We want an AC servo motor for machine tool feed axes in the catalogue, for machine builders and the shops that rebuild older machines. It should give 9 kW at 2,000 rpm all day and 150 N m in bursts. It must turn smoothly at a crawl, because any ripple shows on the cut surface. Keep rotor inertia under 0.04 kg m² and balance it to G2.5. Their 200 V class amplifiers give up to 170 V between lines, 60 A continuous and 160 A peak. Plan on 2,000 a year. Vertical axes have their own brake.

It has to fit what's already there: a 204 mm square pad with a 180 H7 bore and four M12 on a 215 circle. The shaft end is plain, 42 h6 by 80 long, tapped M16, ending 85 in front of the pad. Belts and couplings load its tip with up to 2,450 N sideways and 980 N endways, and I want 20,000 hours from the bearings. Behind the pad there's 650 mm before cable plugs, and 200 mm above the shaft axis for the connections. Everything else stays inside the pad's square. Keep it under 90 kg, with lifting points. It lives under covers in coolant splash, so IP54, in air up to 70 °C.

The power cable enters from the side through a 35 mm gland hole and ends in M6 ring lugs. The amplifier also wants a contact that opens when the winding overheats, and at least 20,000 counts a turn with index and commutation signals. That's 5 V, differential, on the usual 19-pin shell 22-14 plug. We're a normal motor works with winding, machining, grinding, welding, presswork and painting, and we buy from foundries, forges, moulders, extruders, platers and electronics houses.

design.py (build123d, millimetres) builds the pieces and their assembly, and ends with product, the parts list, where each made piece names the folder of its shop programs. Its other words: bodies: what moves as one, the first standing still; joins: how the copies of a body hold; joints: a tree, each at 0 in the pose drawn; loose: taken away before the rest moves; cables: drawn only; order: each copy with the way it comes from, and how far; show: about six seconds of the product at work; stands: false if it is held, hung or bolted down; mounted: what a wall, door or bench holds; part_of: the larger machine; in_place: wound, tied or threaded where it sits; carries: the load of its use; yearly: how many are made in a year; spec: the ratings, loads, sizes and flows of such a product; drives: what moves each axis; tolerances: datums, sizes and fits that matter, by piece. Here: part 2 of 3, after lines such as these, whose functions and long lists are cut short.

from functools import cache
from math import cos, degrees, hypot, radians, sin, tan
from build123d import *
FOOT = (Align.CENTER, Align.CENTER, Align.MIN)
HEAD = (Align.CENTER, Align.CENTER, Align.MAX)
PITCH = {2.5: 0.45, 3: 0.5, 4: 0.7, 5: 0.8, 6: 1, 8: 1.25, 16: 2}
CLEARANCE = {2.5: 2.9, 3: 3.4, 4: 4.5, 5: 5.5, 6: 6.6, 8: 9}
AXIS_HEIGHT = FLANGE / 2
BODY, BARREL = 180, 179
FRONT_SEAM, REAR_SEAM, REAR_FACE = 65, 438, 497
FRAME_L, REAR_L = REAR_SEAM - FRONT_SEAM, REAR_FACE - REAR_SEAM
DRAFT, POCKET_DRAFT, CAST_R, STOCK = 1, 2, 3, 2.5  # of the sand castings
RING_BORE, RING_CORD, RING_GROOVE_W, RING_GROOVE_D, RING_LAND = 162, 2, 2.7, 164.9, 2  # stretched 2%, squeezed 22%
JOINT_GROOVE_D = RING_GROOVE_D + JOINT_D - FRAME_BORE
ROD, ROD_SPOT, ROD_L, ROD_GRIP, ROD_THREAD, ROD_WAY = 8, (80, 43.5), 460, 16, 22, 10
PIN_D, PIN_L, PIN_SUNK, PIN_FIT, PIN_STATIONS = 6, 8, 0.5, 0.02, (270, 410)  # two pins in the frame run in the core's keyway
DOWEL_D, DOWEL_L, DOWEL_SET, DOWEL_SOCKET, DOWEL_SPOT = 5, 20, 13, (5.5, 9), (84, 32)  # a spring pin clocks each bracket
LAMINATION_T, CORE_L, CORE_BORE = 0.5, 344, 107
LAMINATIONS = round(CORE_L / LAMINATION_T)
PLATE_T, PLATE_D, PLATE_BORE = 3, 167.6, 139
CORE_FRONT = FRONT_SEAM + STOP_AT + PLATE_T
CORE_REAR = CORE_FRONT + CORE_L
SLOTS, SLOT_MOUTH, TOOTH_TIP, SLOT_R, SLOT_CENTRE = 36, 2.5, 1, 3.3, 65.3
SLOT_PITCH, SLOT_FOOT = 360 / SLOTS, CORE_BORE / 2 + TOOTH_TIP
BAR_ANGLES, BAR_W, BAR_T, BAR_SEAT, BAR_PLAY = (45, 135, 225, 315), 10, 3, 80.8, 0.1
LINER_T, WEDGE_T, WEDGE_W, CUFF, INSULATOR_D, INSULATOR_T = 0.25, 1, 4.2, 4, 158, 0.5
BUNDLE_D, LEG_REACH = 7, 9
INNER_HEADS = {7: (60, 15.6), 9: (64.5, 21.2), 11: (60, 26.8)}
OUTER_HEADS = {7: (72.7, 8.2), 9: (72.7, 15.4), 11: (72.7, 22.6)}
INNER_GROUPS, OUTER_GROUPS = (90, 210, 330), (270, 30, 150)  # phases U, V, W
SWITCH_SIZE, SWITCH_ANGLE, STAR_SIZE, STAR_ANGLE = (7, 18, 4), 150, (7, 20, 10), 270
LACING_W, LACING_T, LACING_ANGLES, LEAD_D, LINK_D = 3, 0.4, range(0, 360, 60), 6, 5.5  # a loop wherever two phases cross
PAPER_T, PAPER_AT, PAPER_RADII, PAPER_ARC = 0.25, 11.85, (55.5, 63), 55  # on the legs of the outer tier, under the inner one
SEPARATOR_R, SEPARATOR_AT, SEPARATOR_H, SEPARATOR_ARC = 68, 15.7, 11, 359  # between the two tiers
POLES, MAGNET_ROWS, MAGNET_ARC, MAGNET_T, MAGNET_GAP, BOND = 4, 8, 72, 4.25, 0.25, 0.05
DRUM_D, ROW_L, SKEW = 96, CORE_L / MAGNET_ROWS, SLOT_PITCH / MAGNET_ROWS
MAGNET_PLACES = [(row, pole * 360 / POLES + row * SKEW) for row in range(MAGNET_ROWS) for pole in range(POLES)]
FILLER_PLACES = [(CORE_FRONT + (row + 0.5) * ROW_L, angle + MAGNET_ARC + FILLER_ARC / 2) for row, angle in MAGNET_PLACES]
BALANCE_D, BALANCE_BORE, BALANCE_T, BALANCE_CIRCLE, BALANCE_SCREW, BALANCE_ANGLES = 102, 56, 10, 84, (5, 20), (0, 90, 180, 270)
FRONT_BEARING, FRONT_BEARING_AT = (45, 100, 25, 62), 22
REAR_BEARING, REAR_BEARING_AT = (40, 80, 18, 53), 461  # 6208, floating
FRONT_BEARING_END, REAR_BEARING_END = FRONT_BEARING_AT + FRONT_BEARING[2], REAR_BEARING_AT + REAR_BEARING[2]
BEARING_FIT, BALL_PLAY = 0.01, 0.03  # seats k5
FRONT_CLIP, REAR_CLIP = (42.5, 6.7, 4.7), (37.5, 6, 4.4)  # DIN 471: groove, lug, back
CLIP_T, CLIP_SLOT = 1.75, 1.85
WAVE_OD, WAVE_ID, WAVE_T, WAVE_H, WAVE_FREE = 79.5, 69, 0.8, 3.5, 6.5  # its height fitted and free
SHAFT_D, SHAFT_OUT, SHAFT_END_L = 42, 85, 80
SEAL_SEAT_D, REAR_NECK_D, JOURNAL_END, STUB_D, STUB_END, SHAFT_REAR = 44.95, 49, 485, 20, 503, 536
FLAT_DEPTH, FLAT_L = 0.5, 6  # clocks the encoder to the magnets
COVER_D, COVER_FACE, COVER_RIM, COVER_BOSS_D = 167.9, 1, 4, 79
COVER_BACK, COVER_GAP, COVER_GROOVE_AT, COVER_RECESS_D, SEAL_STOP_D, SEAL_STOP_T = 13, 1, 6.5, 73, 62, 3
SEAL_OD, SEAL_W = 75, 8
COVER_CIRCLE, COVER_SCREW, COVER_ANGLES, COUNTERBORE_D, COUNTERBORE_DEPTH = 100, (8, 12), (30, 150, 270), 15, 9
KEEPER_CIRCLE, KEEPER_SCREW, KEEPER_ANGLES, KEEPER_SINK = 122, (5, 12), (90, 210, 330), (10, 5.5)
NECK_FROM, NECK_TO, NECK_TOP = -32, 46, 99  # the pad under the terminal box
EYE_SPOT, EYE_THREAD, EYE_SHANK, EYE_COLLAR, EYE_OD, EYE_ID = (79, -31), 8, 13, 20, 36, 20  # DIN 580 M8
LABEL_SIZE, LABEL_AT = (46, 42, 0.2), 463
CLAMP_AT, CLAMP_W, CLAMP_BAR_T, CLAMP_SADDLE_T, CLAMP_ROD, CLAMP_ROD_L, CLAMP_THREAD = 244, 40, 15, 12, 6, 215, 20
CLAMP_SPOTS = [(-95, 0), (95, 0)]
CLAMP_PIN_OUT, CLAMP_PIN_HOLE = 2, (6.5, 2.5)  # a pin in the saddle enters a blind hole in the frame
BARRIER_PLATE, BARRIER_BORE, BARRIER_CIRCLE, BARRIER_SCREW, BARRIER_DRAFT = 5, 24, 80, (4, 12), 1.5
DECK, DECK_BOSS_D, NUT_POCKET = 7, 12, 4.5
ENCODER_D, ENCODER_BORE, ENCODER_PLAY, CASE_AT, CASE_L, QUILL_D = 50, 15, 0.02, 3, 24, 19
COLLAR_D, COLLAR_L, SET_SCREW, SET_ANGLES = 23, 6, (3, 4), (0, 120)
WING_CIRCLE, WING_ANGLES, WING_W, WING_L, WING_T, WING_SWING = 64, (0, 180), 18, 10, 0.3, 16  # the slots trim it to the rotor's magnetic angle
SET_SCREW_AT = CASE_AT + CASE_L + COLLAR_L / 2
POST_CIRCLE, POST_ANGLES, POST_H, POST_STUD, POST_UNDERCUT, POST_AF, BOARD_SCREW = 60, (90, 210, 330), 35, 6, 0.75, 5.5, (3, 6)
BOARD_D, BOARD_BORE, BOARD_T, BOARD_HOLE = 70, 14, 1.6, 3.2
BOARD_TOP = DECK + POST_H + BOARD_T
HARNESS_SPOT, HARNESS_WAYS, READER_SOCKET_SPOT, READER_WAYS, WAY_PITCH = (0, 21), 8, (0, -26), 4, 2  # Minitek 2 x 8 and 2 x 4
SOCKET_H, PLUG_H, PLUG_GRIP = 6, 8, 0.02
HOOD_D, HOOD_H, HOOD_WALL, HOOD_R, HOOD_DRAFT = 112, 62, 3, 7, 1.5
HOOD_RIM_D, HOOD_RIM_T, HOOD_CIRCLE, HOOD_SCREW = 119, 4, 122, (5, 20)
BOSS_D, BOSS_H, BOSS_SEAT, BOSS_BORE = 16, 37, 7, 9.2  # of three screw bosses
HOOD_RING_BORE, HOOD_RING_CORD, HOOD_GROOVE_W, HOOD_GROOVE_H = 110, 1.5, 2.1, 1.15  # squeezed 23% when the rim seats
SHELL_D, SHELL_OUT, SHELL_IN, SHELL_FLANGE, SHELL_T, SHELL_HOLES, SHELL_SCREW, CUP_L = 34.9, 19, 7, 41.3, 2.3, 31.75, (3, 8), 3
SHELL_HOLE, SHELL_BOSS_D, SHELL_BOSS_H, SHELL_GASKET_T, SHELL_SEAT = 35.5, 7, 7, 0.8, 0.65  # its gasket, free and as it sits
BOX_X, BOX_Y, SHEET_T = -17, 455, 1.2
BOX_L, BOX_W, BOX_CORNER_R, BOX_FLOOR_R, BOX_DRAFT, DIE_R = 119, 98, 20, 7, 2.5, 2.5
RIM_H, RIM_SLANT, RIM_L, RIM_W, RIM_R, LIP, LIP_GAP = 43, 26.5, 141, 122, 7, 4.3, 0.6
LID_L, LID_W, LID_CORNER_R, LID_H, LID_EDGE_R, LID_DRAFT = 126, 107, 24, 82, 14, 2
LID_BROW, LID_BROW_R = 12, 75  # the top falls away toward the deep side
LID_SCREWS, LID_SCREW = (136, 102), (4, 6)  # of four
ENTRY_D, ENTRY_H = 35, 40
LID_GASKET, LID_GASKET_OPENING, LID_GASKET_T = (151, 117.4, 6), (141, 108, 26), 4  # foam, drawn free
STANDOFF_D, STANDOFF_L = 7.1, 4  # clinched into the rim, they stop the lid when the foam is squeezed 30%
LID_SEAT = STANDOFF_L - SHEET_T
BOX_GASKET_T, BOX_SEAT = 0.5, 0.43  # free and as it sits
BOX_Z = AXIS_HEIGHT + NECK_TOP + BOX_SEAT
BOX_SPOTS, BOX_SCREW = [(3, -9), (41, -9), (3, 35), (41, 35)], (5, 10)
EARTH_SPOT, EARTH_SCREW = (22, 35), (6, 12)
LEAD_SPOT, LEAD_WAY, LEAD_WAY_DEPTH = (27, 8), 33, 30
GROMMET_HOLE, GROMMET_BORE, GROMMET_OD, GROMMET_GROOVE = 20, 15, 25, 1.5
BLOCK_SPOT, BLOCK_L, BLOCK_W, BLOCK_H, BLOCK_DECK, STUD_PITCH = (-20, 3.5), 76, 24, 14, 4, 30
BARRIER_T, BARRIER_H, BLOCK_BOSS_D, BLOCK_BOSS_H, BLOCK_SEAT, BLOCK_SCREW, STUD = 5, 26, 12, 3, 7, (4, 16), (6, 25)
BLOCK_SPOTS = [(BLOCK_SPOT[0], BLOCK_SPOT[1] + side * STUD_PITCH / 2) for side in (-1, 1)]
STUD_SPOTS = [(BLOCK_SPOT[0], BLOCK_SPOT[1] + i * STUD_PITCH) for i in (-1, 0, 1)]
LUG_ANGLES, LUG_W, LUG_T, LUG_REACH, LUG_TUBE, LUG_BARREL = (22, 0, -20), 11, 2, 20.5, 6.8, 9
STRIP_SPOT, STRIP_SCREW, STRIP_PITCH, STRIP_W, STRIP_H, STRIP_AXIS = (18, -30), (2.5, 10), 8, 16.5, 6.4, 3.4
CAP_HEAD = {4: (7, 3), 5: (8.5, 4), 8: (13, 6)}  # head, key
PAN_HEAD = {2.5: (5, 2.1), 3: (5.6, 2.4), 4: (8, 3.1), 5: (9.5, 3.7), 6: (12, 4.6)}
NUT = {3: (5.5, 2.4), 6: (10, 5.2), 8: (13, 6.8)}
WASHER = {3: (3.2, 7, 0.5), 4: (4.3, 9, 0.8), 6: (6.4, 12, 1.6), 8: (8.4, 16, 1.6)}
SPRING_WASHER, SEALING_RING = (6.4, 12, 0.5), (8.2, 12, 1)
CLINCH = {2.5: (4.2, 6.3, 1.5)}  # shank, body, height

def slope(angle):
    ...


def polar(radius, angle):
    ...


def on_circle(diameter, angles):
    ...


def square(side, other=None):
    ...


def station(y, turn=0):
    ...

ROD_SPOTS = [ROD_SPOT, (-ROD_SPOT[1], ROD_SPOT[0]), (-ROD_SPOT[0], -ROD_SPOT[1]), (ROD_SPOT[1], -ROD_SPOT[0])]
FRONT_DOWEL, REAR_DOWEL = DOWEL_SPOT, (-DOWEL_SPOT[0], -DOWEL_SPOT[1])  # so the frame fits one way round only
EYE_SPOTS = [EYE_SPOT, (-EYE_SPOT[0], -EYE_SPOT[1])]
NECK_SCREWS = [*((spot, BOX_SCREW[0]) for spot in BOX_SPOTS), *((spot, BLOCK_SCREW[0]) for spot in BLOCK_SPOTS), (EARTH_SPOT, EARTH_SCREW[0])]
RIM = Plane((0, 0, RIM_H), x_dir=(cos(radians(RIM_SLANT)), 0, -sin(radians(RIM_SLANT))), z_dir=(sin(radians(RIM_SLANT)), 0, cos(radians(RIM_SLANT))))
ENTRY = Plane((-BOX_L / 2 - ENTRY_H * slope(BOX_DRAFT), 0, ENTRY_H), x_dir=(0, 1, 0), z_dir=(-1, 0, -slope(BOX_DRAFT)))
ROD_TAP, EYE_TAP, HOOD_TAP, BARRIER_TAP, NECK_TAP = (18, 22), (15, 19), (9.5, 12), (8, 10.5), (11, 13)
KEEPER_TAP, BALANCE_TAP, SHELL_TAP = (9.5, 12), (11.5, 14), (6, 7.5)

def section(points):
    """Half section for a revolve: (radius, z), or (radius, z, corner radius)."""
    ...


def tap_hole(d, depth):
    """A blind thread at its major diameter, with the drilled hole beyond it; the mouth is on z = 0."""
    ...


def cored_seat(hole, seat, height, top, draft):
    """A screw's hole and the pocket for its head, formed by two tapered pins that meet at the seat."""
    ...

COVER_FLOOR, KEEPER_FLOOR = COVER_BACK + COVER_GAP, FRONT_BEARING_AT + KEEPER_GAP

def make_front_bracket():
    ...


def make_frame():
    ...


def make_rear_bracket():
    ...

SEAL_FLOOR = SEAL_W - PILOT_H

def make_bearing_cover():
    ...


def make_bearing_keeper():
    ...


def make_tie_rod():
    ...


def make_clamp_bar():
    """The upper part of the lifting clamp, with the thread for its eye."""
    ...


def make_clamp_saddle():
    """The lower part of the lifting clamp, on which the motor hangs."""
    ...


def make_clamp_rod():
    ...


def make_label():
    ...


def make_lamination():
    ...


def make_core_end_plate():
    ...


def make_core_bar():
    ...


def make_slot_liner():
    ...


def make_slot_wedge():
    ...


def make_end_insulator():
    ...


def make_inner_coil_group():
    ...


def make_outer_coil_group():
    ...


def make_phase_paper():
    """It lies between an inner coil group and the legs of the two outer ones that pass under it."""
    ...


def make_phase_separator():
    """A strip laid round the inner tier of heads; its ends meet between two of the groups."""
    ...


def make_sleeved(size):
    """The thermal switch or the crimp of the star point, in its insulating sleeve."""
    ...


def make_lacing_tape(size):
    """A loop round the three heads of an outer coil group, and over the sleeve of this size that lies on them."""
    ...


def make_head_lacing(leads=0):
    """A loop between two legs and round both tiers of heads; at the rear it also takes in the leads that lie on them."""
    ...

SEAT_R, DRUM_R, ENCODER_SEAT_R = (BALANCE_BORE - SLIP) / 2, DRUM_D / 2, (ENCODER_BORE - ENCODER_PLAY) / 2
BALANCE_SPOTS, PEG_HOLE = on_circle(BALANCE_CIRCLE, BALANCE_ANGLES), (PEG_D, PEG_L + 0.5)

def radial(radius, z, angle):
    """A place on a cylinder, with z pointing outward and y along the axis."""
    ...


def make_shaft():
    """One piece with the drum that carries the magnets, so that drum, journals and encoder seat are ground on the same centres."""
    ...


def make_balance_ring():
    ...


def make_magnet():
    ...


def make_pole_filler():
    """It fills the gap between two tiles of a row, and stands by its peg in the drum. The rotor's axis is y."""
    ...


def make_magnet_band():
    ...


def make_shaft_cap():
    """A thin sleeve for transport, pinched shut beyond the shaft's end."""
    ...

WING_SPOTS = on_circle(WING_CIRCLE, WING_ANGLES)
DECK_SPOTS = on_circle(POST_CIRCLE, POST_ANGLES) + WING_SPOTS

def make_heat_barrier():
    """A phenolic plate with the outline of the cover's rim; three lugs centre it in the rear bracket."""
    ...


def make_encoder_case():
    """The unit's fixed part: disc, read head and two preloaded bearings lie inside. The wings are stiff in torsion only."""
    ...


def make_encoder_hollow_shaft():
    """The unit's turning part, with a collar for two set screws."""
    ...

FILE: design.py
def make_board_post():
    d = BOARD_SCREW[0]
    with BuildPart() as post:
        Cylinder(0.59 * POST_AF, POST_H, align=FOOT)
        chamfer(post.edges().filter_by(GeomType.CIRCLE), 0.08 * POST_AF)
        with BuildSketch():
            RegularPolygon(POST_AF / 2, 6, major_radius=False, rotation=30)
        extrude(amount=POST_H, mode=Mode.INTERSECT)
        with Locations((0, 0, POST_H)):
            Hole(d / 2, POST_STUD)
        Cylinder(d / 2 - 0.65 * PITCH[d], POST_UNDERCUT, align=HEAD)
        with Locations((0, 0, -POST_UNDERCUT)):
            Cylinder(d / 2, POST_STUD - POST_UNDERCUT, align=HEAD)
        chamfer(post.edges().group_by(Axis.Z)[0], 0.6 * PITCH[d])
    return post.part


def make_encoder_board():
    with BuildPart() as board:
        Cylinder(BOARD_D / 2, BOARD_T, align=FOOT)
        Hole(BOARD_BORE / 2)
        with Locations(*on_circle(POST_CIRCLE, POST_ANGLES)):
            Hole(BOARD_HOLE / 2)
    return board.part


def plug_outline(ways, grow):
    """A 2 mm pitch plug of two rows, with the rib that lets it in one way only."""
    with BuildSketch() as outline:
        Rectangle(WAY_PITCH * ways + 2 * grow, 2 * WAY_PITCH + 1 + 2 * grow)
        with Locations((0, WAY_PITCH)):
            Rectangle(WAY_PITCH + 2 * grow, 2 + 2 * grow)
    return outline.sketch


def make_socket(ways):
    with BuildPart() as socket:
        extrude(plug_outline(ways, 0.7), SOCKET_H)
        extrude(Pos(0, 0, 1.5) * plug_outline(ways, 0), SOCKET_H, mode=Mode.SUBTRACT)
    return socket.part


def make_plug(ways):
    with BuildPart() as plug:
        extrude(Pos(0, 0, 1.5) * plug_outline(ways, PLUG_GRIP), PLUG_H - 1.5)
    return plug.part


def hood_bosses():
    with BuildSketch() as bosses:
        with PolarLocations((HOOD_CIRCLE - BOSS_D) / 2, len(COVER_ANGLES), COVER_ANGLES[0]):
            SlotCenterToCenter(BOSS_D, BOSS_D)
    return bosses.sketch


def hood_groove():
    """For the O-ring in the rim."""
    r, half, lean = (HOOD_RING_BORE + HOOD_RING_CORD) / 2, HOOD_GROOVE_W / 2, HOOD_GROOVE_H / 2 * slope(10)
    with BuildPart() as groove:
        revolve(section([(r - half - lean, 0), (r + half + lean, 0), (r + half - lean, HOOD_GROOVE_H, 0.4), (r - half + lean, HOOD_GROOVE_H, 0.4)]), Axis.Z)
    return groove.part


def hood_room():
    """The inside of the encoder cover, with the bosses for the receptacle standing in it."""
    r, top, lean = HOOD_D / 2 - HOOD_WALL, HOOD_H - HOOD_WALL, slope(HOOD_DRAFT)
    with BuildPart() as room:
        revolve(section([(0, 0), (r, 0), (r - top * lean, top, HOOD_R - HOOD_WALL), (0, top)]), Axis.Z)
        with Locations(*[(x, y, top) for x, y in square(SHELL_HOLES)]):
            Cone(SHELL_BOSS_D / 2, SHELL_BOSS_D / 2 + SHELL_BOSS_H * slope(5), SHELL_BOSS_H, align=HEAD, mode=Mode.SUBTRACT)
        fillet(room.edges().filter_by(lambda e: abs(e.center().Z - top) < 0.01 and e.radius < SHELL_BOSS_D), 0.6)
    return room.part


@cache
def hood_casting():
    """The encoder cover as it leaves the die."""
    lean, hole = slope(HOOD_DRAFT), CLEARANCE[HOOD_SCREW[0]] / 2
    with BuildPart() as casting:
        revolve(section([(0, 0), (HOOD_RIM_D / 2, 0), (HOOD_RIM_D / 2 - HOOD_RIM_T * slope(3), HOOD_RIM_T, 1), (HOOD_D / 2 - HOOD_RIM_T * lean, HOOD_RIM_T, 1.5),
                         (HOOD_D / 2 - HOOD_H * lean, HOOD_H, HOOD_R), (0, HOOD_H)]), Axis.Z)
        extrude(hood_bosses(), BOSS_H, taper=HOOD_DRAFT)
        add([hood_room(), hood_groove()], mode=Mode.SUBTRACT)
        with Locations(*on_circle(HOOD_CIRCLE, COVER_ANGLES)):
            add(cored_seat(hole, BOSS_BORE / 2, BOSS_SEAT, HOOD_H, HOOD_DRAFT), mode=Mode.SUBTRACT)
        with Locations((0, 0, HOOD_H)):
            Cone(SHELL_HOLE / 2, SHELL_HOLE / 2 + HOOD_WALL * slope(6), HOOD_WALL, align=HEAD, mode=Mode.SUBTRACT)
    return casting.part


def make_encoder_cover():
    with BuildPart() as cover:
        add(hood_casting())
        with Locations(*[(x, y, HOOD_H) for x, y in square(SHELL_HOLES)]):
            add(tap_hole(SHELL_SCREW[0], SHELL_TAP), mode=Mode.SUBTRACT)
    return cover.part


def make_receptacle_gasket():
    with BuildPart() as gasket:
        with BuildSketch():
            RectangleRounded(SHELL_FLANGE, SHELL_FLANGE, 4)
        extrude(amount=SHELL_GASKET_T)
        Hole(SHELL_D / 2)
        with Locations(*square(SHELL_HOLES)):
            Hole(CLEARANCE[SHELL_SCREW[0]] / 2)
    return gasket.part


CONTACTS = on_circle(21, range(0, 360, 30)) + on_circle(11, range(0, 360, 60)) + [(0, 0)]


def make_receptacle():
    with BuildPart() as shell:
        with BuildSketch():
            RectangleRounded(SHELL_FLANGE, SHELL_FLANGE, 4)
        extrude(amount=SHELL_T)
        with Locations((0, 0, -SHELL_IN)):
            Cylinder(SHELL_D / 2, SHELL_IN + SHELL_T + SHELL_OUT, align=FOOT)
        with Locations((0, 0, SHELL_T + SHELL_OUT)):
            Hole(SHELL_D / 2 - 2, SHELL_OUT - 3)
        with Locations((0, SHELL_D / 2 - 2, SHELL_T)):  # the key
            Box(3, 2.4, SHELL_OUT - 1, align=FOOT)
        with Locations(*[(x, y, -SHELL_IN - CUP_L) for x, y in CONTACTS]):
            Cylinder(0.8, CUP_L + SHELL_IN + SHELL_OUT - 4, align=FOOT)
        with Locations(*square(SHELL_HOLES)):
            Hole(CLEARANCE[SHELL_SCREW[0]] / 2)
    return shell.part


# ---------------------------------------------------------------- terminal box

def junction(part, plane):
    """The edges where a drawn wall meets the flat of its rim."""
    flat = part.faces().filter_by(plane).filter_by(lambda f: abs(plane.to_local_coords(f.center()).Z) < 0.01)[0]
    return flat.inner_wires()[0].edges(), flat.outer_wire().edges()


@cache
def base_form(inset):
    """All that lies within the base's outer skin (inset 0) or its inner skin (inset SHEET_T), and above its rim."""
    top, rim = 2.5 * RIM_H, RIM.offset(inset - SHEET_T)
    with BuildPart() as form:
        for z in (inset, top):
            grow = z * slope(BOX_DRAFT) - inset
            with BuildSketch(Plane.XY.offset(z)):
                RectangleRounded(BOX_L + 2 * grow, BOX_W + 2 * grow, BOX_CORNER_R + grow)
        loft(ruled=True)
        fillet(form.edges().group_by(Axis.Z)[0], BOX_FLOOR_R - inset)
        with Locations(rim):
            Box(2 * BOX_L, 2 * BOX_W, 2 * RIM_H, align=FOOT)
        fillet(junction(form.part, rim)[0], DIE_R + inset)
    return form.part


BASE_RIM = (RIM_L - 2 * (SHEET_T + LIP_GAP), RIM_W - 2 * (SHEET_T + LIP_GAP), RIM_R - SHEET_T - LIP_GAP)
FLOOR_HOLES = [(LEAD_SPOT, GROMMET_HOLE), (STRIP_SPOT, CLINCH[STRIP_SCREW[0]][0]), *((spot, CLEARANCE[d]) for spot, d in NECK_SCREWS)]


def make_box_base():
    with BuildPart() as base:
        with BuildSketch():
            RectangleRounded(*BASE_RIM)
        extrude(amount=2 * RIM_H)
        add(base_form(0), mode=Mode.INTERSECT)
        add(base_form(SHEET_T), mode=Mode.SUBTRACT)
        for spot, d in FLOOR_HOLES:
            with Locations(spot):
                Hole(d / 2, 2 * SHEET_T)
        with Locations(ENTRY):
            Hole(ENTRY_D / 2, 2 * SHEET_T)
        with Locations(RIM):
            with Locations(*square(*LID_SCREWS)):
                Hole(STANDOFF_D / 2, 2 * SHEET_T)
    return base.part


@cache
def lid_form(inset):
    """All that lies within the lid's outer skin (inset 0) or its inner skin (inset SHEET_T), with the lip carried on downward."""
    rim, low = RIM.offset(LID_SEAT + SHEET_T - inset), -RIM_H / 2
    with BuildPart() as dome:
        for z in (0, LID_H + 1):
            grow = -z * slope(LID_DRAFT) - inset
            with BuildSketch(Plane.XY.offset(z)):
                RectangleRounded(LID_L + 2 * grow, LID_W + 2 * grow, LID_CORNER_R + grow)
        loft(ruled=True)
        with BuildSketch(Plane.XZ):
            with Locations((LID_BROW, LID_H - LID_BROW_R)):
                Circle(LID_BROW_R - inset)
                Rectangle(LID_L, 2 * (LID_BROW_R - inset), align=(Align.MAX, Align.CENTER))
        extrude(amount=LID_W, both=True, mode=Mode.INTERSECT)
        fillet(dome.edges().filter_by(lambda e: e.bounding_box().min.Z > LID_H / 2 and e.bounding_box().size.Y < LID_W - LID_CORNER_R), LID_EDGE_R - inset)
    with BuildPart() as form:
        with BuildSketch(Plane.XY.offset(low)):
            RectangleRounded(RIM_L - 2 * inset, RIM_W - 2 * inset, RIM_R - inset)
        extrude(amount=2 * LID_H)
        split(bisect_by=rim, keep=Keep.BOTTOM)
        add(dome.part)
        fillet(junction(form.part, rim)[0], DIE_R + inset)
        fillet(junction(form.part, rim)[1], 2 * SHEET_T - inset)
    return form.part


def make_box_lid():
    with BuildPart() as lid:
        add(lid_form(0))
        split(bisect_by=RIM.offset(-LIP), keep=Keep.TOP)
        add(lid_form(SHEET_T), mode=Mode.SUBTRACT)
        with Locations(RIM.offset(LID_SEAT)):
            with Locations(*square(*LID_SCREWS)):
                Hole(CLEARANCE[LID_SCREW[0]] / 2, 2 * SHEET_T)
    return lid.part


def make_lid_gasket():
    with BuildPart() as gasket:
        with BuildSketch():
            RectangleRounded(*LID_GASKET)
            RectangleRounded(*LID_GASKET_OPENING, mode=Mode.SUBTRACT)
        extrude(amount=LID_GASKET_T)
        with Locations(*square(*LID_SCREWS)):
            Hole(STANDOFF_D / 2)
    return gasket.part


def make_box_gasket():
    with BuildPart() as gasket:
        with BuildSketch():
            with Locations((-(NECK_FROM + NECK_TO) / 2 - BOX_X, REAR_SEAM + REAR_L / 2 - BOX_Y)):
                RectangleRounded(NECK_TO - NECK_FROM, REAR_L, 3)
        extrude(amount=BOX_GASKET_T)
        for spot, d in [(LEAD_SPOT, LEAD_WAY - 1), *((spot, CLEARANCE[d]) for spot, d in NECK_SCREWS)]:
            with Locations(spot):
                Hole(d / 2)
    return gasket.part


BLOCK_DRAFT = 1


def make_terminal_block():
    """Three studs from below, their heads sunk in hexagon pockets; barriers stand between them."""
    lean, studs, screws = slope(BLOCK_DRAFT), [(0, i * STUD_PITCH) for i in (-1, 0, 1)], [(0, side * STUD_PITCH / 2) for side in (-1, 1)]
    stud, screw, seat = CLEARANCE[STUD[0]] / 2, CLEARANCE[BLOCK_SCREW[0]] / 2, CAP_HEAD[BLOCK_SCREW[0]][0] / 2 + 0.3
    with BuildPart() as block:
        with BuildSketch():
            RectangleRounded(BLOCK_W, BLOCK_L, 3)
        extrude(amount=BLOCK_H, taper=BLOCK_DRAFT)
        with BuildSketch(Plane.XY.offset(BLOCK_H)):
            with Locations(*screws):
                SlotOverall(BLOCK_W - 2, BARRIER_T)
        extrude(amount=BARRIER_H - BLOCK_H, taper=BLOCK_DRAFT)
        with Locations(*[(x, y, BLOCK_H) for x, y in screws]):
            Cone(BLOCK_BOSS_D / 2, BLOCK_BOSS_D / 2 - BLOCK_BOSS_H * lean, BLOCK_BOSS_H, align=FOOT)
        with BuildSketch():
            with Locations(*studs):
                RegularPolygon(NUT[STUD[0]][0] / 2 + 0.1 + (BLOCK_H - BLOCK_DECK) * lean, 6, major_radius=False)
        extrude(amount=BLOCK_H - BLOCK_DECK, taper=BLOCK_DRAFT, mode=Mode.SUBTRACT)
        with Locations(*studs):
            Cone(stud + BLOCK_H * lean, stud, BLOCK_H, align=FOOT, mode=Mode.SUBTRACT)
        with Locations(*screws):
            add(cored_seat(screw, seat, BLOCK_SEAT, BARRIER_H, BLOCK_DRAFT), mode=Mode.SUBTRACT)
    return block.part


# ---------------------------------------------------------------- standard parts

def shank(d, length):
    tip = min(0.6, 0.12 * d)
    return [(d / 2, 0), (d / 2, tip - length), (d / 2 - tip, -length), (0, -length)]


def make_cap_screw(d, length):
    head, key = CAP_HEAD[d]
    with BuildPart() as screw:
        revolve(section([(0, d), (head / 2 - d / 11, d), (head / 2, 0.9 * d), (head / 2, 0), *shank(d, length)]), Axis.Z)
        with BuildSketch(Plane.XY.offset(d)):
            RegularPolygon(key / 2, 6, major_radius=False)
        extrude(amount=-0.55 * d, mode=Mode.SUBTRACT)
    return screw.part


def make_pan_screw(d, length):
    head, high = PAN_HEAD[d]
    with BuildPart() as screw:
        revolve(section([(0, high), (head / 2, high, 0.55 * high), (head / 2, 0), *shank(d, length)]), Axis.Z)
        with Locations((0, 0, high)):
            for turn in (0, 90):
                Box(0.55 * head, 0.12 * head, 0.6 * high, rotation=(0, 0, turn), align=HEAD, mode=Mode.SUBTRACT)
    return screw.part


def hexagon(flats, high):
    corner, edge = flats / 2 / cos(radians(30)), flats / 16
    with BuildPart() as head:
        with BuildSketch():
            RegularPolygon(flats / 2, 6, major_radius=False)
        extrude(amount=high)
        revolve(section([(0, 0), (flats / 2 - 0.05, 0), (corner + 0.05, edge), (corner + 0.05, high - edge), (flats / 2 - 0.05, high), (0, high)]), Axis.Z, mode=Mode.INTERSECT)
    return head.part


def make_hexagon_bolt(d, length):
    with BuildPart() as bolt:
        add(hexagon(NUT[d][0], 2 * d / 3))
        revolve(section([(0, 0), *shank(d, length)]), Axis.Z)
    return bolt.part


def make_nut(d):
    with BuildPart() as nut:
        add(hexagon(*NUT[d]))
        Hole(d / 2)
    return nut.part


def make_washer(bore, outside, thick):
    with BuildPart() as washer:
        Cylinder(outside / 2, thick, align=FOOT)
        Hole(bore / 2)
    return washer.part


def make_clinch_nut(d):
    neck, outside, high = CLINCH[d]
    with BuildPart() as nut:
        Cylinder(outside / 2, high, align=FOOT)
        Cylinder(neck / 2, 0.9, align=HEAD)
        Hole(d / 2)
    return nut.part


def make_core_pin():
    with BuildPart() as pin:
        Cylinder(PIN_D / 2, PIN_L, align=FOOT)
        chamfer(pin.edges().filter_by(GeomType.CIRCLE), PIN_D / 10)
    return pin.part


def make_dowel():
    wall, slot = 1, 0.6
    with BuildPart() as pin:
        Cylinder(DOWEL_D / 2, DOWEL_L, align=HEAD)
        chamfer(pin.edges().filter_by(GeomType.CIRCLE), wall, wall / 2)
        Hole(DOWEL_D / 2 - wall)
        Box(slot, DOWEL_D, DOWEL_L, align=(Align.CENTER, Align.MAX, Align.MAX), mode=Mode.SUBTRACT)
    return pin.part


def make_set_screw(d, length):
    with BuildPart() as screw:
        revolve(section([(0, 0), *shank(d, length)]), Axis.Z)
        with BuildSketch():
            RegularPolygon(d / 4, 6, major_radius=False)
        extrude(amount=-0.4 * length, mode=Mode.SUBTRACT)
    return screw.part


def ball_row(bearing):
    """The radius of a ball, and that of the circle on which the balls run."""
    return 0.15 * (bearing[1] - bearing[0]), (bearing[0] + bearing[1]) / 4


def make_inner_ring(bearing):
    bore, _, width, shoulder = bearing
    ball, track = ball_row(bearing)
    with BuildPart() as ring:
        revolve(section([(bore / 2 + 1, 0), (shoulder / 2, 0), (shoulder / 2, width), (bore / 2 + 1, width), (bore / 2, width - 1), (bore / 2, 1)]), Axis.Z)
        with Locations((0, 0, width / 2)):
            Torus(track, ball + BALL_PLAY, mode=Mode.SUBTRACT)
    return ring.part


def make_outer_ring(bearing):
    """The outer ring with its balls and its two shields."""
    bore, outside, width, shoulder = bearing
    ball, track = ball_row(bearing)
    land, lip = (outside + bore - shoulder) / 2, shoulder / 2 + 0.1
    half = [(land, 2), (lip, 2), (lip, 1), (land, 1), (land, 0), (outside / 2 - 1, 0), (outside / 2, 1)]
    with BuildPart() as ring:
        revolve(section(half + [(r, width - z) for r, z in half[::-1]]), Axis.Z)
        with Locations((0, 0, width / 2)):
            Torus(track, ball)  # the row of balls
    return ring.part


def make_shaft_circlip(groove, lug, back):
    inner, gap, wide, hole = groove / 2, 5.6, 5, 2.5
    across = (gap + wide) / 2
    with BuildPart() as ring:
        with BuildSketch():
            with Locations((0, 0.2 * back)):
                Circle(inner + 0.8 * back)
            with Locations((-across, -0.6 * inner), (across, -0.6 * inner)):
                Rectangle(wide, inner + lug, align=(Align.CENTER, Align.MAX))
            Circle(inner + lug, mode=Mode.INTERSECT)
            Circle(inner, mode=Mode.SUBTRACT)
            Rectangle(gap, inner + 2 * lug, align=(Align.CENTER, Align.MAX), mode=Mode.SUBTRACT)
            with Locations(*[(side * across, hole + 1 - inner - lug) for side in (-1, 1)]):
                Circle(hole / 2, mode=Mode.SUBTRACT)
        extrude(amount=CLIP_T)
    return ring.part


def make_wave_washer():
    wave = (WAVE_H - WAVE_T) / 2
    rims = [Edge.make_spline([(*polar(d / 2, a), wave + wave * cos(radians(3 * a))) for a in range(0, 360, 10)], periodic=True) for d in (WAVE_ID, WAVE_OD)]
    with BuildPart() as washer:
        extrude(Face.make_surface_from_curves(*rims), amount=WAVE_T, dir=(0, 0, 1))
    return washer.part


def make_oil_seal():
    """Type A: the closed face on z = 0, the open side with the garter spring toward +z."""
    r, w = SEAL_SEAT_D / 2, SEAL_W
    h = SEAL_OD / 2 - r
    case = [(0.96, 0), (1, 0.1), (1, 0.9), (0.96, 1), (0.6, 1), (0.55, 0.95), (0.55, 0.28)]
    lip = [(0.3, 0.28), (0.25, 0.42), (0.3, 0.56), (0.3, 0.76), (0.36, 0.8), (0.36, 0.88), (0.3, 0.95), (0.23, 0.95), (0, 0.72), (0.2, 0.28), (0.22, 0)]
    with BuildPart() as seal:
        revolve(section([(r + a * h, b * w) for a, b in case] + [(r + a * w, b * w) for a, b in lip]), Axis.Z)
        with Locations((0, 0, 0.66 * w)):
            Torus(r + 0.34 * w, 0.07 * w)
    return seal.part


def make_o_ring(bore, cord):
    with BuildPart() as ring:
        Torus((bore + cord) / 2, cord / 2)
    return ring.part


def make_eye_bolt():
    wire = (EYE_OD - EYE_ID) / 2
    with BuildPart() as bolt:
        revolve(section([(0, 6), (2, 6), (EYE_COLLAR / 2, 2.7), (EYE_COLLAR / 2, 0), *shank(EYE_THREAD, EYE_SHANK)]), Axis.Z)
        with Locations(Location((0, 0, EYE_OD / 2 + 0.2), (90, 0, 0))):
            Torus((EYE_OD - wire) / 2, wire / 2)
    return bolt.part


def make_grommet():
    """The top of the sheet is on z = 0."""
    lip = 2
    with BuildPart() as grommet:
        with Locations((0, 0, lip / 2), (0, 0, -GROMMET_GROOVE - lip / 2)):
            Cylinder(GROMMET_OD / 2, lip)
        fillet(grommet.edges(), 0.4 * lip)
        Cylinder(GROMMET_HOLE / 2, GROMMET_GROOVE, align=HEAD)
        Hole(GROMMET_BORE / 2)
        fillet(grommet.edges().filter_by(GeomType.CIRCLE).filter_by(lambda e: abs(e.radius - GROMMET_BORE / 2) < 0.01), 0.2 * lip)
    return grommet.part


def make_entry_plug():
    """A sunk plug that closes the cable hole until the user fits a gland."""
    r, wall, deep = ENTRY_D / 2, 0.8, 4
    with BuildPart() as plug:
        revolve(section([(0, wall - deep), (r - wall, wall - deep), (r - wall, wall), (r + 1, wall), (r + 1, 0), (r, 0), (r, -SHEET_T), (r + 0.4, -SHEET_T - 0.3),
                         (r - 0.2, -deep), (0, -deep)]), Axis.Z)
    return plug.part


def make_ring_lug():
    with BuildPart() as lug:
        with BuildSketch():
            Circle(LUG_W / 2)
            Rectangle(LUG_W / 2 + 0.2, LUG_W, align=(Align.MIN, Align.CENTER))
            Circle(WASHER[STUD[0]][0] / 2, mode=Mode.SUBTRACT)
        extrude(amount=LUG_T)
        with BuildSketch(Plane.YZ.offset(LUG_W / 2 + 0.2)):
            with Locations((0, LUG_T / 2)):
                RectangleRounded(LUG_W, LUG_T, 0.2 * LUG_T)
        with BuildSketch(Plane.YZ.offset(LUG_W / 2 + 1)):
            with Locations((0, LUG_T / 2)):
                RectangleRounded(LUG_W, LUG_T, 0.2 * LUG_T)
        for x in (LUG_REACH - LUG_BARREL, LUG_REACH):
            with BuildSketch(Plane.YZ.offset(x)):
                with Locations((0, LUG_TUBE / 2)):
                    RectangleRounded(LUG_TUBE, LUG_TUBE, LUG_TUBE / 2 - 0.2)
        loft(ruled=True)
        with Locations(Location((LUG_REACH, 0, LUG_TUBE / 2), (0, 90, 0))):
            Hole(LUG_TUBE / 2 - 1, LUG_BARREL)
    return lug.part


def make_terminal_strip():
    with BuildPart() as strip:
        Box(STRIP_PITCH, 5, 2.5, align=FOOT)
        with GridLocations(STRIP_PITCH, 1, 2, 1):
            Box(STRIP_PITCH - 1, STRIP_W, STRIP_H, align=FOOT)
        with Locations(*square(STRIP_PITCH, 8.4)):
            Cylinder(3, 2 * STRIP_H, align=FOOT)
            with Locations((0, 0, 2 * STRIP_H)):
                Hole(2.2, 3)
        with GridLocations(STRIP_PITCH, 1, 2, 1):
            with Locations(Location((0, 0, STRIP_AXIS), (90, 0, 0))):
                Hole(1.4)
        Hole(2.7 / 2)
    return strip.part


# ---------------------------------------------------------------- places

BOX = Pos(BOX_X, BOX_Y, BOX_Z)
FLOOR, STUD_DECK = BOX * Pos(0, 0, SHEET_T), SHEET_T + BLOCK_H
OVER = Rot(180, 0, 0)
STUD_WASHER_T, SPRING_T = WASHER[STUD[0]][2], SPRING_WASHER[2]
LUG_AT = STUD_WASHER_T + SPRING_T + NUT[STUD[0]][1]  # the lower nut holds the stud; the lugs are clamped between metal only
NUT_LEVELS = (0, LUG_AT + LUG_T)
LID_SPOTS = [BOX * RIM.location * Pos(x, y) for x, y in square(*LID_SCREWS)]
STUDS = [BOX * Pos(x, y, STUD_DECK) for x, y in STUD_SPOTS]
SLOT_ANGLES = [(i + 0.5) * SLOT_PITCH for i in range(SLOTS)]
RING_MIDDLE = RING_LAND + RING_GROOVE_W / 2
SWITCH_R, SWITCH_AT = OUTER_HEADS[11][0], CORE_REAR + OUTER_HEADS[11][1] + BUNDLE_D / 2
ENCODER, HOOD_AT = station(REAR_FACE), REAR_FACE + BARRIER_PLATE
HOOD_TOP = station(HOOD_AT + HOOD_H + SHELL_SEAT)
SET_SCREW_TIPS = (ENCODER_BORE / 2 - FLAT_DEPTH, ENCODER_SEAT_R)
COVER_SEAT = COVER_FACE + COUNTERBORE_DEPTH
CLAMP_TOP = Pos(0, CLAMP_AT, AXIS_HEIGHT + BODY / 2 + CLAMP_BAR_T)
CLAMP_FOOT = Pos(0, CLAMP_AT, AXIS_HEIGHT - BODY / 2 - CLAMP_SADDLE_T)
LABEL_PLACE = station(LABEL_AT) * Pos(BODY / 2 + (LABEL_AT - REAR_SEAM) * slope(DRAFT), 0) * Rot(0, 90 + DRAFT, 90)


def ring_of(place, diameter, angles):
    return [place * Pos(x, y) for x, y in on_circle(diameter, angles)]


def core_ends(turn=0):
    """The core's front and rear face, with z pointing outward."""
    return station(CORE_FRONT, turn) * OVER, station(CORE_REAR, turn)


if __name__ == "__main__":
    lamination, end_plate, core_bar, liner, wedge = make_lamination(), make_core_end_plate(), make_core_bar(), make_slot_liner(), make_slot_wedge()
    inner_coils, outer_coils, core_pin, tie_rod, clamp_rod = make_inner_coil_group(), make_outer_coil_group(), make_core_pin(), make_tie_rod(), make_clamp_rod()
    insulator, dowel, standoff = make_end_insulator(), make_dowel(), make_washer(LID_SCREW[0], STANDOFF_D, STANDOFF_L)
    paper, separator, front_lacing, rear_lacing = make_phase_paper(), make_phase_separator(), make_head_lacing(), make_head_lacing(LEAD_D)
    sealing_ring, spring_washer, shell_screw = make_washer(*SEALING_RING), make_washer(*SPRING_WASHER), make_pan_screw(*SHELL_SCREW)
    balance_ring, magnet, filler = make_balance_ring(), make_magnet(), make_pole_filler()
    o_ring, eye_bolt, post, lug = make_o_ring(RING_GROOVE_D, RING_CORD), make_eye_bolt(), make_board_post(), make_ring_lug()
    frame_ring, hood_ring, set_screw = make_o_ring(JOINT_GROOVE_D, RING_CORD), make_o_ring(HOOD_RING_BORE, HOOD_RING_CORD), make_set_screw(*SET_SCREW)
    cover_screw, keeper_screw, balance_screw = (make_cap_screw(*size) for size in (COVER_SCREW, KEEPER_SCREW, BALANCE_SCREW))
    hood_screw, barrier_screw, block_screw = (make_cap_screw(*size) for size in (HOOD_SCREW, BARRIER_SCREW, BLOCK_SCREW))
    box_screw, lid_screw, board_screw = (make_pan_screw(*size) for size in (BOX_SCREW, LID_SCREW, BOARD_SCREW))
    rod_nut, stud_nut, deck_nut, stud = make_nut(ROD), make_nut(STUD[0]), make_nut(BOARD_SCREW[0]), make_hexagon_bolt(*STUD)
    rod_washer, stud_washer, barrier_washer, wing_washer = (make_washer(*WASHER[d]) for d in (ROD, STUD[0], BARRIER_SCREW[0], BOARD_SCREW[0]))
    assembly = Compound(children=[
        station(0) * make_front_bracket(),  # Front bracket-1
        station(FRONT_SEAM) * make_frame(),  # Frame-1
        station(REAR_SEAM) * make_rear_bracket(),  # Rear bracket-1
        station(0) * make_bearing_cover(),  # Bearing cover-1
        station(COVER_BACK) * make_bearing_keeper(),  # Bearing keeper-1
        *[place * OVER * keeper_screw for place in ring_of(station(COVER_BACK + KEEPER_SINK[1]), KEEPER_CIRCLE, KEEPER_ANGLES)],  # Keeper screw, thread lock
        *[place * OVER * sealing_ring for place in ring_of(station(COVER_SEAT), COVER_CIRCLE, COVER_ANGLES)],  # Sealing ring
        *[place * OVER * cover_screw for place in ring_of(station(COVER_SEAT - SEALING_RING[2]), COVER_CIRCLE, COVER_ANGLES)],  # Cover screw, thread lock
        station(SEAL_FLOOR) * OVER * make_oil_seal(),  # Oil seal-1
        station(COVER_GROOVE_AT + RING_GROOVE_W / 2) * o_ring,  # O-ring-1
        *[station(y) * frame_ring for y in (FRONT_SEAM + RING_MIDDLE, REAR_SEAM - RING_MIDDLE)],  # Frame O-ring
        *[station(y) * Pos(*spot) * dowel for y, spot in ((FRONT_SEAM - DOWEL_SET + DOWEL_L, FRONT_DOWEL), (REAR_SEAM + DOWEL_SET, REAR_DOWEL))],  # Dowel
        *[station(FRONT_SEAM - ROD_GRIP) * Pos(*spot) * tie_rod for spot in ROD_SPOTS],  # Tie rod
        *[ENCODER * Pos(*spot) * rod_washer for spot in ROD_SPOTS],  # Tie rod washer
        *[ENCODER * Pos(*spot, WASHER[ROD][2]) * rod_nut for spot in ROD_SPOTS],  # Tie rod nut
        *[ENCODER * Pos(*spot) * eye_bolt for spot in EYE_SPOTS],  # Eye bolt
        LABEL_PLACE * make_label(),  # Label-1
        CLAMP_TOP * Pos(0, 0, -CLAMP_BAR_T) * make_clamp_bar(),  # Clamp bar-1
        CLAMP_FOOT * make_clamp_saddle(),  # Clamp saddle-1
        CLAMP_FOOT * Pos(0, 0, CLAMP_SADDLE_T + CLAMP_PIN_OUT - PIN_L) * core_pin,  # Clamp pin-1
        *[CLAMP_FOOT * Pos(*spot, 1) * clamp_rod for spot in CLAMP_SPOTS],  # Clamp rod
        CLAMP_TOP * eye_bolt,  # Clamp eye bolt-1
        *[CLAMP_TOP * Pos(*spot) * stud_washer for spot in CLAMP_SPOTS],  # Clamp washer
        *[CLAMP_TOP * Pos(*spot, WASHER[CLAMP_ROD][2]) * stud_nut for spot in CLAMP_SPOTS],  # Clamp nut

        *[station(CORE_FRONT + i * LAMINATION_T) * lamination for i in range(LAMINATIONS)],  # Lamination
        *[station(y) * end_plate for y in (CORE_FRONT - PLATE_T, CORE_REAR)],  # Core end plate
        *[station(CORE_FRONT + CORE_L / 2, angle) * Pos(BAR_SEAT + BAR_T / 2, 0) * core_bar for angle in BAR_ANGLES],  # Core bar
        *[station(y) * Location((0, PIN_SUNK - BODY / 2), (-90, 0, 0)) * core_pin for y in PIN_STATIONS],  # Core pin
        *[station(y) * insulator for y in (CORE_FRONT - PLATE_T - INSULATOR_T, CORE_REAR + PLATE_T)],  # End insulator
        *[station(CORE_FRONT - CUFF, angle) * liner for angle in SLOT_ANGLES],  # Slot liner
        *[station(CORE_FRONT + CORE_L / 2, angle) * Location((SLOT_FOOT, 0), (0, 90, 0)) * wedge for angle in SLOT_ANGLES],  # Slot wedge
        *[station(CORE_FRONT, angle) * inner_coils for angle in INNER_GROUPS],  # Inner coil group
        *[station(CORE_FRONT, angle) * outer_coils for angle in OUTER_GROUPS],  # Outer coil group
        *[end * Pos(0, 0, PAPER_AT) * paper for angle in INNER_GROUPS for end in core_ends(angle)],  # Phase paper
        *[end * Pos(0, 0, SEPARATOR_AT) * separator for end in core_ends(STAR_ANGLE)],  # Phase separator

        station(SWITCH_AT, SWITCH_ANGLE) * Pos(SWITCH_R, 0) * make_sleeved(SWITCH_SIZE),  # Thermal switch-1
        station(CORE_REAR, SWITCH_ANGLE) * make_lacing_tape(SWITCH_SIZE),  # Lacing tape-1
        station(SWITCH_AT, STAR_ANGLE) * Pos(SWITCH_R, 0) * make_sleeved(STAR_SIZE),  # Star point-1
        station(CORE_REAR, STAR_ANGLE) * make_lacing_tape(STAR_SIZE),  # Star point lacing-1
        *[core_ends(angle)[0] * front_lacing for angle in LACING_ANGLES],  # Front lacing
        *[core_ends(angle)[1] * rear_lacing for angle in LACING_ANGLES],  # Rear lacing

        station(0) * make_shaft(),  # Shaft-1
        *[end * balance_ring for end in core_ends()],  # Balance ring
        *[end * Pos(*spot, BALANCE_T) * balance_screw for end in core_ends() for spot in BALANCE_SPOTS],  # Balance ring screw, thread lock
        *[station(CORE_FRONT + row * ROW_L + MAGNET_GAP / 2, angle) * magnet for row, angle in MAGNET_PLACES],  # Magnet
        *[station(0) * radial(0, y, angle) * filler for y, angle in FILLER_PLACES],  # Pole filler
        station(CORE_FRONT) * make_magnet_band(),  # Magnet band-1
        station(FRONT_BEARING_AT) * make_inner_ring(FRONT_BEARING),  # Front bearing inner ring-1
        station(FRONT_BEARING_AT) * make_outer_ring(FRONT_BEARING),  # Front bearing outer ring-1
        station(FRONT_BEARING_AT - CLIP_T) * make_shaft_circlip(*FRONT_CLIP),  # Front circlip-1
        station(REAR_BEARING_AT) * make_inner_ring(REAR_BEARING),  # Rear bearing inner ring-1
        station(REAR_BEARING_AT) * make_outer_ring(REAR_BEARING),  # Rear bearing outer ring-1
        station(REAR_BEARING_END) * make_shaft_circlip(*REAR_CLIP),  # Rear circlip-1
        station(REAR_BEARING_END) * make_wave_washer(),  # Wave washer-1
        station(-SHAFT_OUT) * make_shaft_cap(),  # Shaft cap-1

        ENCODER * make_heat_barrier(),  # Heat barrier-1
        *[place * barrier_washer for place in ring_of(station(HOOD_AT), BARRIER_CIRCLE, COVER_ANGLES)],  # Barrier washer
        *[place * barrier_screw for place in ring_of(station(HOOD_AT + WASHER[BARRIER_SCREW[0]][2]), BARRIER_CIRCLE, COVER_ANGLES)],  # Barrier screw, thread lock
        *[ENCODER * Pos(*spot, NUT_POCKET - NUT[BOARD_SCREW[0]][1]) * deck_nut for spot in DECK_SPOTS],  # Deck nut
        ENCODER * Pos(0, 0, DECK) * make_encoder_case(),  # Encoder case-1
        ENCODER * Pos(0, 0, DECK) * make_encoder_hollow_shaft(),  # Encoder hollow shaft-1
        *[ENCODER * radial(tip + SET_SCREW[1], DECK + SET_SCREW_AT, angle) * set_screw for tip, angle in zip(SET_SCREW_TIPS, SET_ANGLES)],  # Encoder set screw, thread lock
        *[ENCODER * Pos(*spot, DECK + WING_T) * wing_washer for spot in WING_SPOTS],  # Wing washer
        *[ENCODER * Pos(*spot, DECK + WING_T + WASHER[BOARD_SCREW[0]][2]) * board_screw for spot in WING_SPOTS],  # Wing screw, thread lock
        *[place * post for place in ring_of(station(REAR_FACE + DECK), POST_CIRCLE, POST_ANGLES)],  # Board post
        ENCODER * Pos(0, 0, DECK + POST_H) * make_encoder_board(),  # Encoder board-1
        *[place * board_screw for place in ring_of(station(REAR_FACE + BOARD_TOP), POST_CIRCLE, POST_ANGLES)],  # Board screw
        ENCODER * Pos(*HARNESS_SPOT, BOARD_TOP) * make_socket(HARNESS_WAYS),  # Harness socket-1
        ENCODER * Pos(*HARNESS_SPOT, BOARD_TOP) * make_plug(HARNESS_WAYS),  # Harness plug-1
        ENCODER * Pos(*READER_SOCKET_SPOT, BOARD_TOP) * make_socket(READER_WAYS),  # Read head socket-1
        ENCODER * Pos(*READER_SOCKET_SPOT, BOARD_TOP) * make_plug(READER_WAYS),  # Read head plug-1
        *[station(y + HOOD_GROOVE_H / 2) * hood_ring for y in (HOOD_AT, REAR_FACE)],  # Encoder cover O-ring
        station(HOOD_AT) * make_encoder_cover(),  # Encoder cover-1
        *[place * hood_screw for place in ring_of(station(HOOD_AT + BOSS_SEAT), HOOD_CIRCLE, COVER_ANGLES)],  # Encoder cover screw
        HOOD_TOP * Pos(0, 0, -(SHELL_SEAT + SHELL_GASKET_T) / 2) * make_receptacle_gasket(),  # Receptacle gasket-1
        HOOD_TOP * make_receptacle(),  # Encoder receptacle-1
        *[HOOD_TOP * Pos(*spot, SHELL_T) * shell_screw for spot in square(SHELL_HOLES)],  # Receptacle screw

        BOX * Pos(0, 0, -(BOX_SEAT + BOX_GASKET_T) / 2) * make_box_gasket(),  # Box gasket-1
        BOX * make_box_base(),  # Box base-1
        *[FLOOR * Pos(*spot) * box_screw for spot in BOX_SPOTS],  # Box screw
        FLOOR * Pos(*EARTH_SPOT) * stud_washer,  # Earth washer-1
        FLOOR * Pos(*EARTH_SPOT, STUD_WASHER_T) * spring_washer,  # Earth spring washer-1
        FLOOR * Pos(*EARTH_SPOT, STUD_WASHER_T + SPRING_T) * make_pan_screw(*EARTH_SCREW),  # Earth screw-1
        FLOOR * Pos(*LEAD_SPOT) * make_grommet(),  # Lead grommet-1
        BOX * ENTRY.location * make_entry_plug(),  # Entry plug-1
        FLOOR * Pos(*BLOCK_SPOT) * make_terminal_block(),  # Terminal block-1
        *[FLOOR * Pos(*spot, BLOCK_SEAT) * block_screw for spot in BLOCK_SPOTS],  # Block screw
        *[place * Pos(0, 0, -BLOCK_DECK) * OVER * stud for place in STUDS],  # Terminal stud
        *[place * Pos(0, 0, LUG_AT) * Rot(0, 0, angle) * lug for place, angle in zip(STUDS, LUG_ANGLES)],  # Ring lug
        *[place * Pos(0, 0, z) * stud_washer for z in NUT_LEVELS for place in STUDS],  # Terminal washer
        *[place * Pos(0, 0, z + STUD_WASHER_T) * spring_washer for z in NUT_LEVELS for place in STUDS],  # Terminal spring washer
        *[place * Pos(0, 0, z + STUD_WASHER_T + SPRING_T) * stud_nut for z in NUT_LEVELS for place in STUDS],  # Terminal nut
        FLOOR * Pos(*STRIP_SPOT) * make_terminal_strip(),  # Terminal strip-1
        FLOOR * Pos(*STRIP_SPOT, STRIP_H) * make_pan_screw(*STRIP_SCREW),  # Strip screw, thread lock-1
        BOX * Pos(*STRIP_SPOT) * OVER * make_clinch_nut(STRIP_SCREW[0]),  # Strip nut-1
        *[place * Pos(0, 0, -SHEET_T) * standoff for place in LID_SPOTS],  # Lid standoff
        BOX * RIM.offset((LID_SEAT - LID_GASKET_T) / 2).location * make_lid_gasket(),  # Lid gasket-1
        BOX * make_box_lid(),  # Box lid-1
        *[place * Pos(0, 0, LID_SEAT + SHEET_T) * lid_screw for place in LID_SPOTS],  # Lid screw
    ])


# ---------------------------------------------------------------- wiring

FRONT, REAR, UP, DOWN = (0, -1, 0), (0, 1, 0), (0, 0, 1), (0, 0, -1)
SWITCH_WIRE_D, SIGNAL_WIRE_D = 1.5, 0.8
LEAD_RISE = 28  # the lead under the grommet leaves its head aslant, and bends up in one arc
INNER_CROWN = (INNER_HEADS[11][0], CORE_REAR + INNER_HEADS[11][1] + BUNDLE_D / 2)
MIDDLE_CROWN, OUTER_CROWN = (INNER_HEADS[9][0] + 1, CORE_REAR + INNER_HEADS[9][1] + BUNDLE_D / 2), (SWITCH_R, SWITCH_AT)
# Three lanes on the rear heads, under the lacing: (radius, station)
LEAD_LANE, TAIL_LANE = (INNER_CROWN[0], INNER_CROWN[1] + LEAD_D / 2), (OUTER_CROWN[0], OUTER_CROWN[1] + LEAD_D / 2)
LINK_LANE = (LEAD_LANE[0] + LEAD_D, (LEAD_LANE[1] + TAIL_LANE[1]) / 2)
BRIDGE = (TAIL_LANE[0] - 2, LINK_LANE[1] + LINK_D)  # where one wire crosses another
GROMMET = Vector(BOX_X + LEAD_SPOT[0], BOX_Y + LEAD_SPOT[1], BOX_Z)


def outward(angle):
    x, z = polar(1, angle)
    return Vector(-x, 0, z)


def round_axis(radius, y, angle):
    return Vector(0, y, AXIS_HEIGHT) + outward(angle) * radius


def cable(d, colour, *stops):
    return {"d": d, "finish": f"{colour} rubber", "through": [["housing", list(Vector(at)), list(Vector(way).normalized())] for at, way in stops]}


def along(lane, *angles):
    """Points of a lane, in the order given."""
    turn = 90 if angles[-1] > angles[0] else -90
    return [(round_axis(*lane, angle), outward(angle + turn)) for angle in angles]


def leave(crown, angle, toward):
    """Where a wire rises out of a coil head."""
    return round_axis(*crown, angle), outward(angle + (90 if toward > angle else -90)) + Vector(0, 0.3, 0)


def phase_lead(colour, angle, offset, stud, *laid):
    """From a coil head, along its lane, up through the grommet, into the barrel of a lug."""
    through, aim = GROMMET + Vector(*offset), Vector(*polar(1, LUG_ANGLES[stud]))
    barrel = STUDS[stud].position + aim * LUG_REACH + Vector(0, 0, LUG_AT + LUG_TUBE / 2)
    start = [leave(INNER_CROWN, angle, laid[0]), *along(LEAD_LANE, *laid)] if laid else [(round_axis(*INNER_CROWN, angle), (0, *polar(1, LEAD_RISE)))]
    return cable(LEAD_D, colour, *start, (through - Vector(0, 0, 16 if laid else 22), UP), (through + Vector(0, 0, 1), UP), (barrel, -aim))


def link(centre):
    """The sleeved wire from an inner coil group to the outer one opposite."""
    end, way = leave(OUTER_CROWN, centre + 140, centre)
    return cable(LINK_D, "yellow", leave(MIDDLE_CROWN, centre + 36, centre + 60), *along(LINK_LANE, centre + 60, centre + 90, centre + 115), (end, -way))


def star_tail(start, level, laid):
    """The sleeved end of a phase, by the given (lane, angle) into the crimp of the star point."""
    turn = 90 if laid[0][1] > start else -90
    mouth = round_axis(SWITCH_R, SWITCH_AT + level * STAR_SIZE[2], STAR_ANGLE) - outward(STAR_ANGLE + turn) * STAR_SIZE[1] / 2
    way = [(round_axis(*lane, angle), outward(angle + turn)) for lane, angle in laid]
    return cable(LINK_D, "yellow", leave(OUTER_CROWN, start, laid[0][1]), *way, (mouth, outward(STAR_ANGLE + turn)))


def switch_wire(side):
    start = round_axis(SWITCH_R + side * 1.5, SWITCH_AT + SWITCH_SIZE[2] / 2, SWITCH_ANGLE) + outward(SWITCH_ANGLE - 90) * SWITCH_SIZE[1] / 2
    through, end = GROMMET + Vector(6.2, 0.8 * side), (FLOOR * Pos(STRIP_SPOT[0] + side * STRIP_PITCH / 2, STRIP_SPOT[1] + STRIP_W / 2, STRIP_AXIS)).position
    return cable(SWITCH_WIRE_D, "blue", (start, outward(SWITCH_ANGLE - 90)), (round_axis(SWITCH_R - 3, through.Y, 120), outward(30)), (through - Vector(0, 0, 20), UP),
                 (through + Vector(0, 0, 18), UP), (through + Vector(0, -9, 30), FRONT), (end + Vector(0, 9, 14), DOWN), (end, FRONT))


def in_encoder(x, y, z):
    return (ENCODER * Pos(x, y, z)).position


def harness_wire(way):
    """With a loop round the board, so that the cover can be lifted far enough to pull the plug."""
    x, y = HARNESS_SPOT[0] + (way // 2 - (HARNESS_WAYS - 1) / 2) * WAY_PITCH, HARNESS_SPOT[1] + (way % 2 - 0.5) * WAY_PITCH
    cup, top = sorted(sorted(CONTACTS, key=lambda p: p[1])[:2 * HARNESS_WAYS])[way], BOARD_TOP + PLUG_H
    loop = [(in_encoder(*polar(r - way // 4, angle), top + z + way % 4), outward(aim)) for r, angle, z, aim in ((38, 70, 3, 20), (47, 15, 1, -75), (32, -25, -3, 170))]
    return cable(SIGNAL_WIRE_D, ("white", "blue")[way % 2], (in_encoder(x, y, top), REAR), *loop, (in_encoder(cup[0] + 5, cup[1], top), outward(180)),
                 ((HOOD_TOP * Pos(*cup, -SHELL_IN - CUP_L)).position, REAR))


def reader_wire(way):
    """From the encoder's case, round the board's edge, into its plug."""
    x, y = READER_SOCKET_SPOT[0] + (way // 2 - (READER_WAYS - 1) / 2) * WAY_PITCH, READER_SOCKET_SPOT[1] + (way % 2 - 0.5) * WAY_PITCH
    top, out, low = BOARD_TOP + PLUG_H, BOARD_D / 2 + 6 + way % 2, DECK + CASE_AT + CASE_L / 2 - way % 2
    return cable(SIGNAL_WIRE_D, "grey", (in_encoder(x, -ENCODER_D / 2, low), DOWN), (in_encoder(x, -out, low + 12), REAR), (in_encoder(x, -out, top - 2), REAR),
                 (in_encoder(x, (y - out) / 2, top + 6 + way % 2), UP), (in_encoder(x, y, top), FRONT))


# ---------------------------------------------------------------- product

PAINT = "#9db4ba paint"
PAINTED = {"finish": PAINT}


def made(folder, material, finish, **more):
    return {"folder": folder, "material": material, "finish": finish, **more}


def bought(name, material, finish, grams, **more):
    return {"bought": name, "material": material, "finish": finish, "grams": grams, **more}


def standard(name, size, **more):
    return {"bought": f"{name} M{size[0]}x{size[1]}" if isinstance(size, tuple) else f"{name} M{size}", **more}


def thread(d, start, end, male=False):
    return {"male": male, "d": d, "pitch": PITCH[d], "from": list(start), "to": list(end)}


def tapped(d, spots, z, depth):
    return [thread(d, (x, y, z), (x, y, z - depth)) for x, y in spots]


def fit(d, z, size, **more):
    return {"at": (0, d / 2, z), "size": size, **more}


def level(y, z, place=0.1):
    return {"at": (0, y, z), "place": place}


def copies(name, count):
    return [f"{name}-{i + 1}" for i in range(count)]


def put(names, way, travel):
    return {"put": [names] if isinstance(names, str) else names, "from": list(way), "travel": travel}


def group(name, first, steps):
    return {"group": name, "steps": [{"put": [first]}, *steps]}


def coil_in(angle):
    """The coil group that lies in the slot at this angle."""
    for name, centres in (("Inner coil group", INNER_GROUPS), ("Outer coil group", OUTER_GROUPS)):
        for i, centre in enumerate(centres):
            if round(abs((angle - centre + 180) % 360 - 180) * 2 / SLOT_PITCH) in INNER_HEADS:
                return f"{name}-{i + 1}"


WIRE = "enamelled copper wire 1.4 mm, grade 2, class F: 3 coils of 3 turns, 7 in hand"
TAPE = "braided polyester lacing tape 3 x 0.4, class F"
ENCODER_UNIT = ("incremental optical servo encoder, 50 mm, hollow shaft 15 H7, two-wing spring mount (axial travel 1 mm), 6250 lines, "
                "open collectors A B Z U V W for 4 poles, 5 V 60 mA, to 120 C")
BEARINGS = {"Front bearing": ("deep groove ball bearing 6309-2Z C3, 45 x 100 x 25, dynamic load rating at least 55 kN, polyurea grease to 150 C", 240, 600),
            "Rear bearing": ("deep groove ball bearing 6208-2Z C3, 40 x 80 x 18, polyurea grease to 150 C", 115, 255)}
SHEETS, MAGNETS, FILLERS = copies("Lamination", LAMINATIONS), copies("Magnet", len(MAGNET_PLACES)), copies("Pole filler", len(FILLER_PLACES))
PAPERS, LACINGS = copies("Phase paper", 2 * len(INNER_GROUPS)), [copies(f"{end} lacing", len(LACING_ANGLES)) for end in ("Front", "Rear")]
BARS, BALANCE_SCREWS = copies("Core bar", len(BAR_ANGLES)), copies("Balance ring screw, thread lock", 2 * len(BALANCE_ANGLES))
NUT_SET = ("Terminal washer", "Terminal spring washer", "Terminal nut")
SHAFT_TIP = (0, -SHAFT_OUT, AXIS_HEIGHT)

product = {
    "name": "AC servo motor, 9 kW, 2000 rpm",
    "yearly": 2000,
    "part_of": "machine tool feed axis",
    "stands": False,
    "mounted": ["Front bracket-1"],
    # The motor is painted once it is whole, so its joint faces, the earth seat and the seats of the lid's screws are bare metal; each piece lists its own coat
    # Thread lock also holds the tie rods in the front bracket, the board posts, the lifting clamp's eye and rods, and the screws in the encoder and under the box's lid
    "pieces": {
        "Front bracket": made("front_bracket", "cast iron", PAINT, threads=[
            *tapped(ROD, ROD_SPOTS, FRONT_SEAM, ROD_TAP[0]), *tapped(KEEPER_SCREW[0], on_circle(KEEPER_CIRCLE, KEEPER_ANGLES), KEEPER_FLOOR, -KEEPER_TAP[0])]),
        "Frame": made("frame", "aluminium 6063-T6", PAINT),
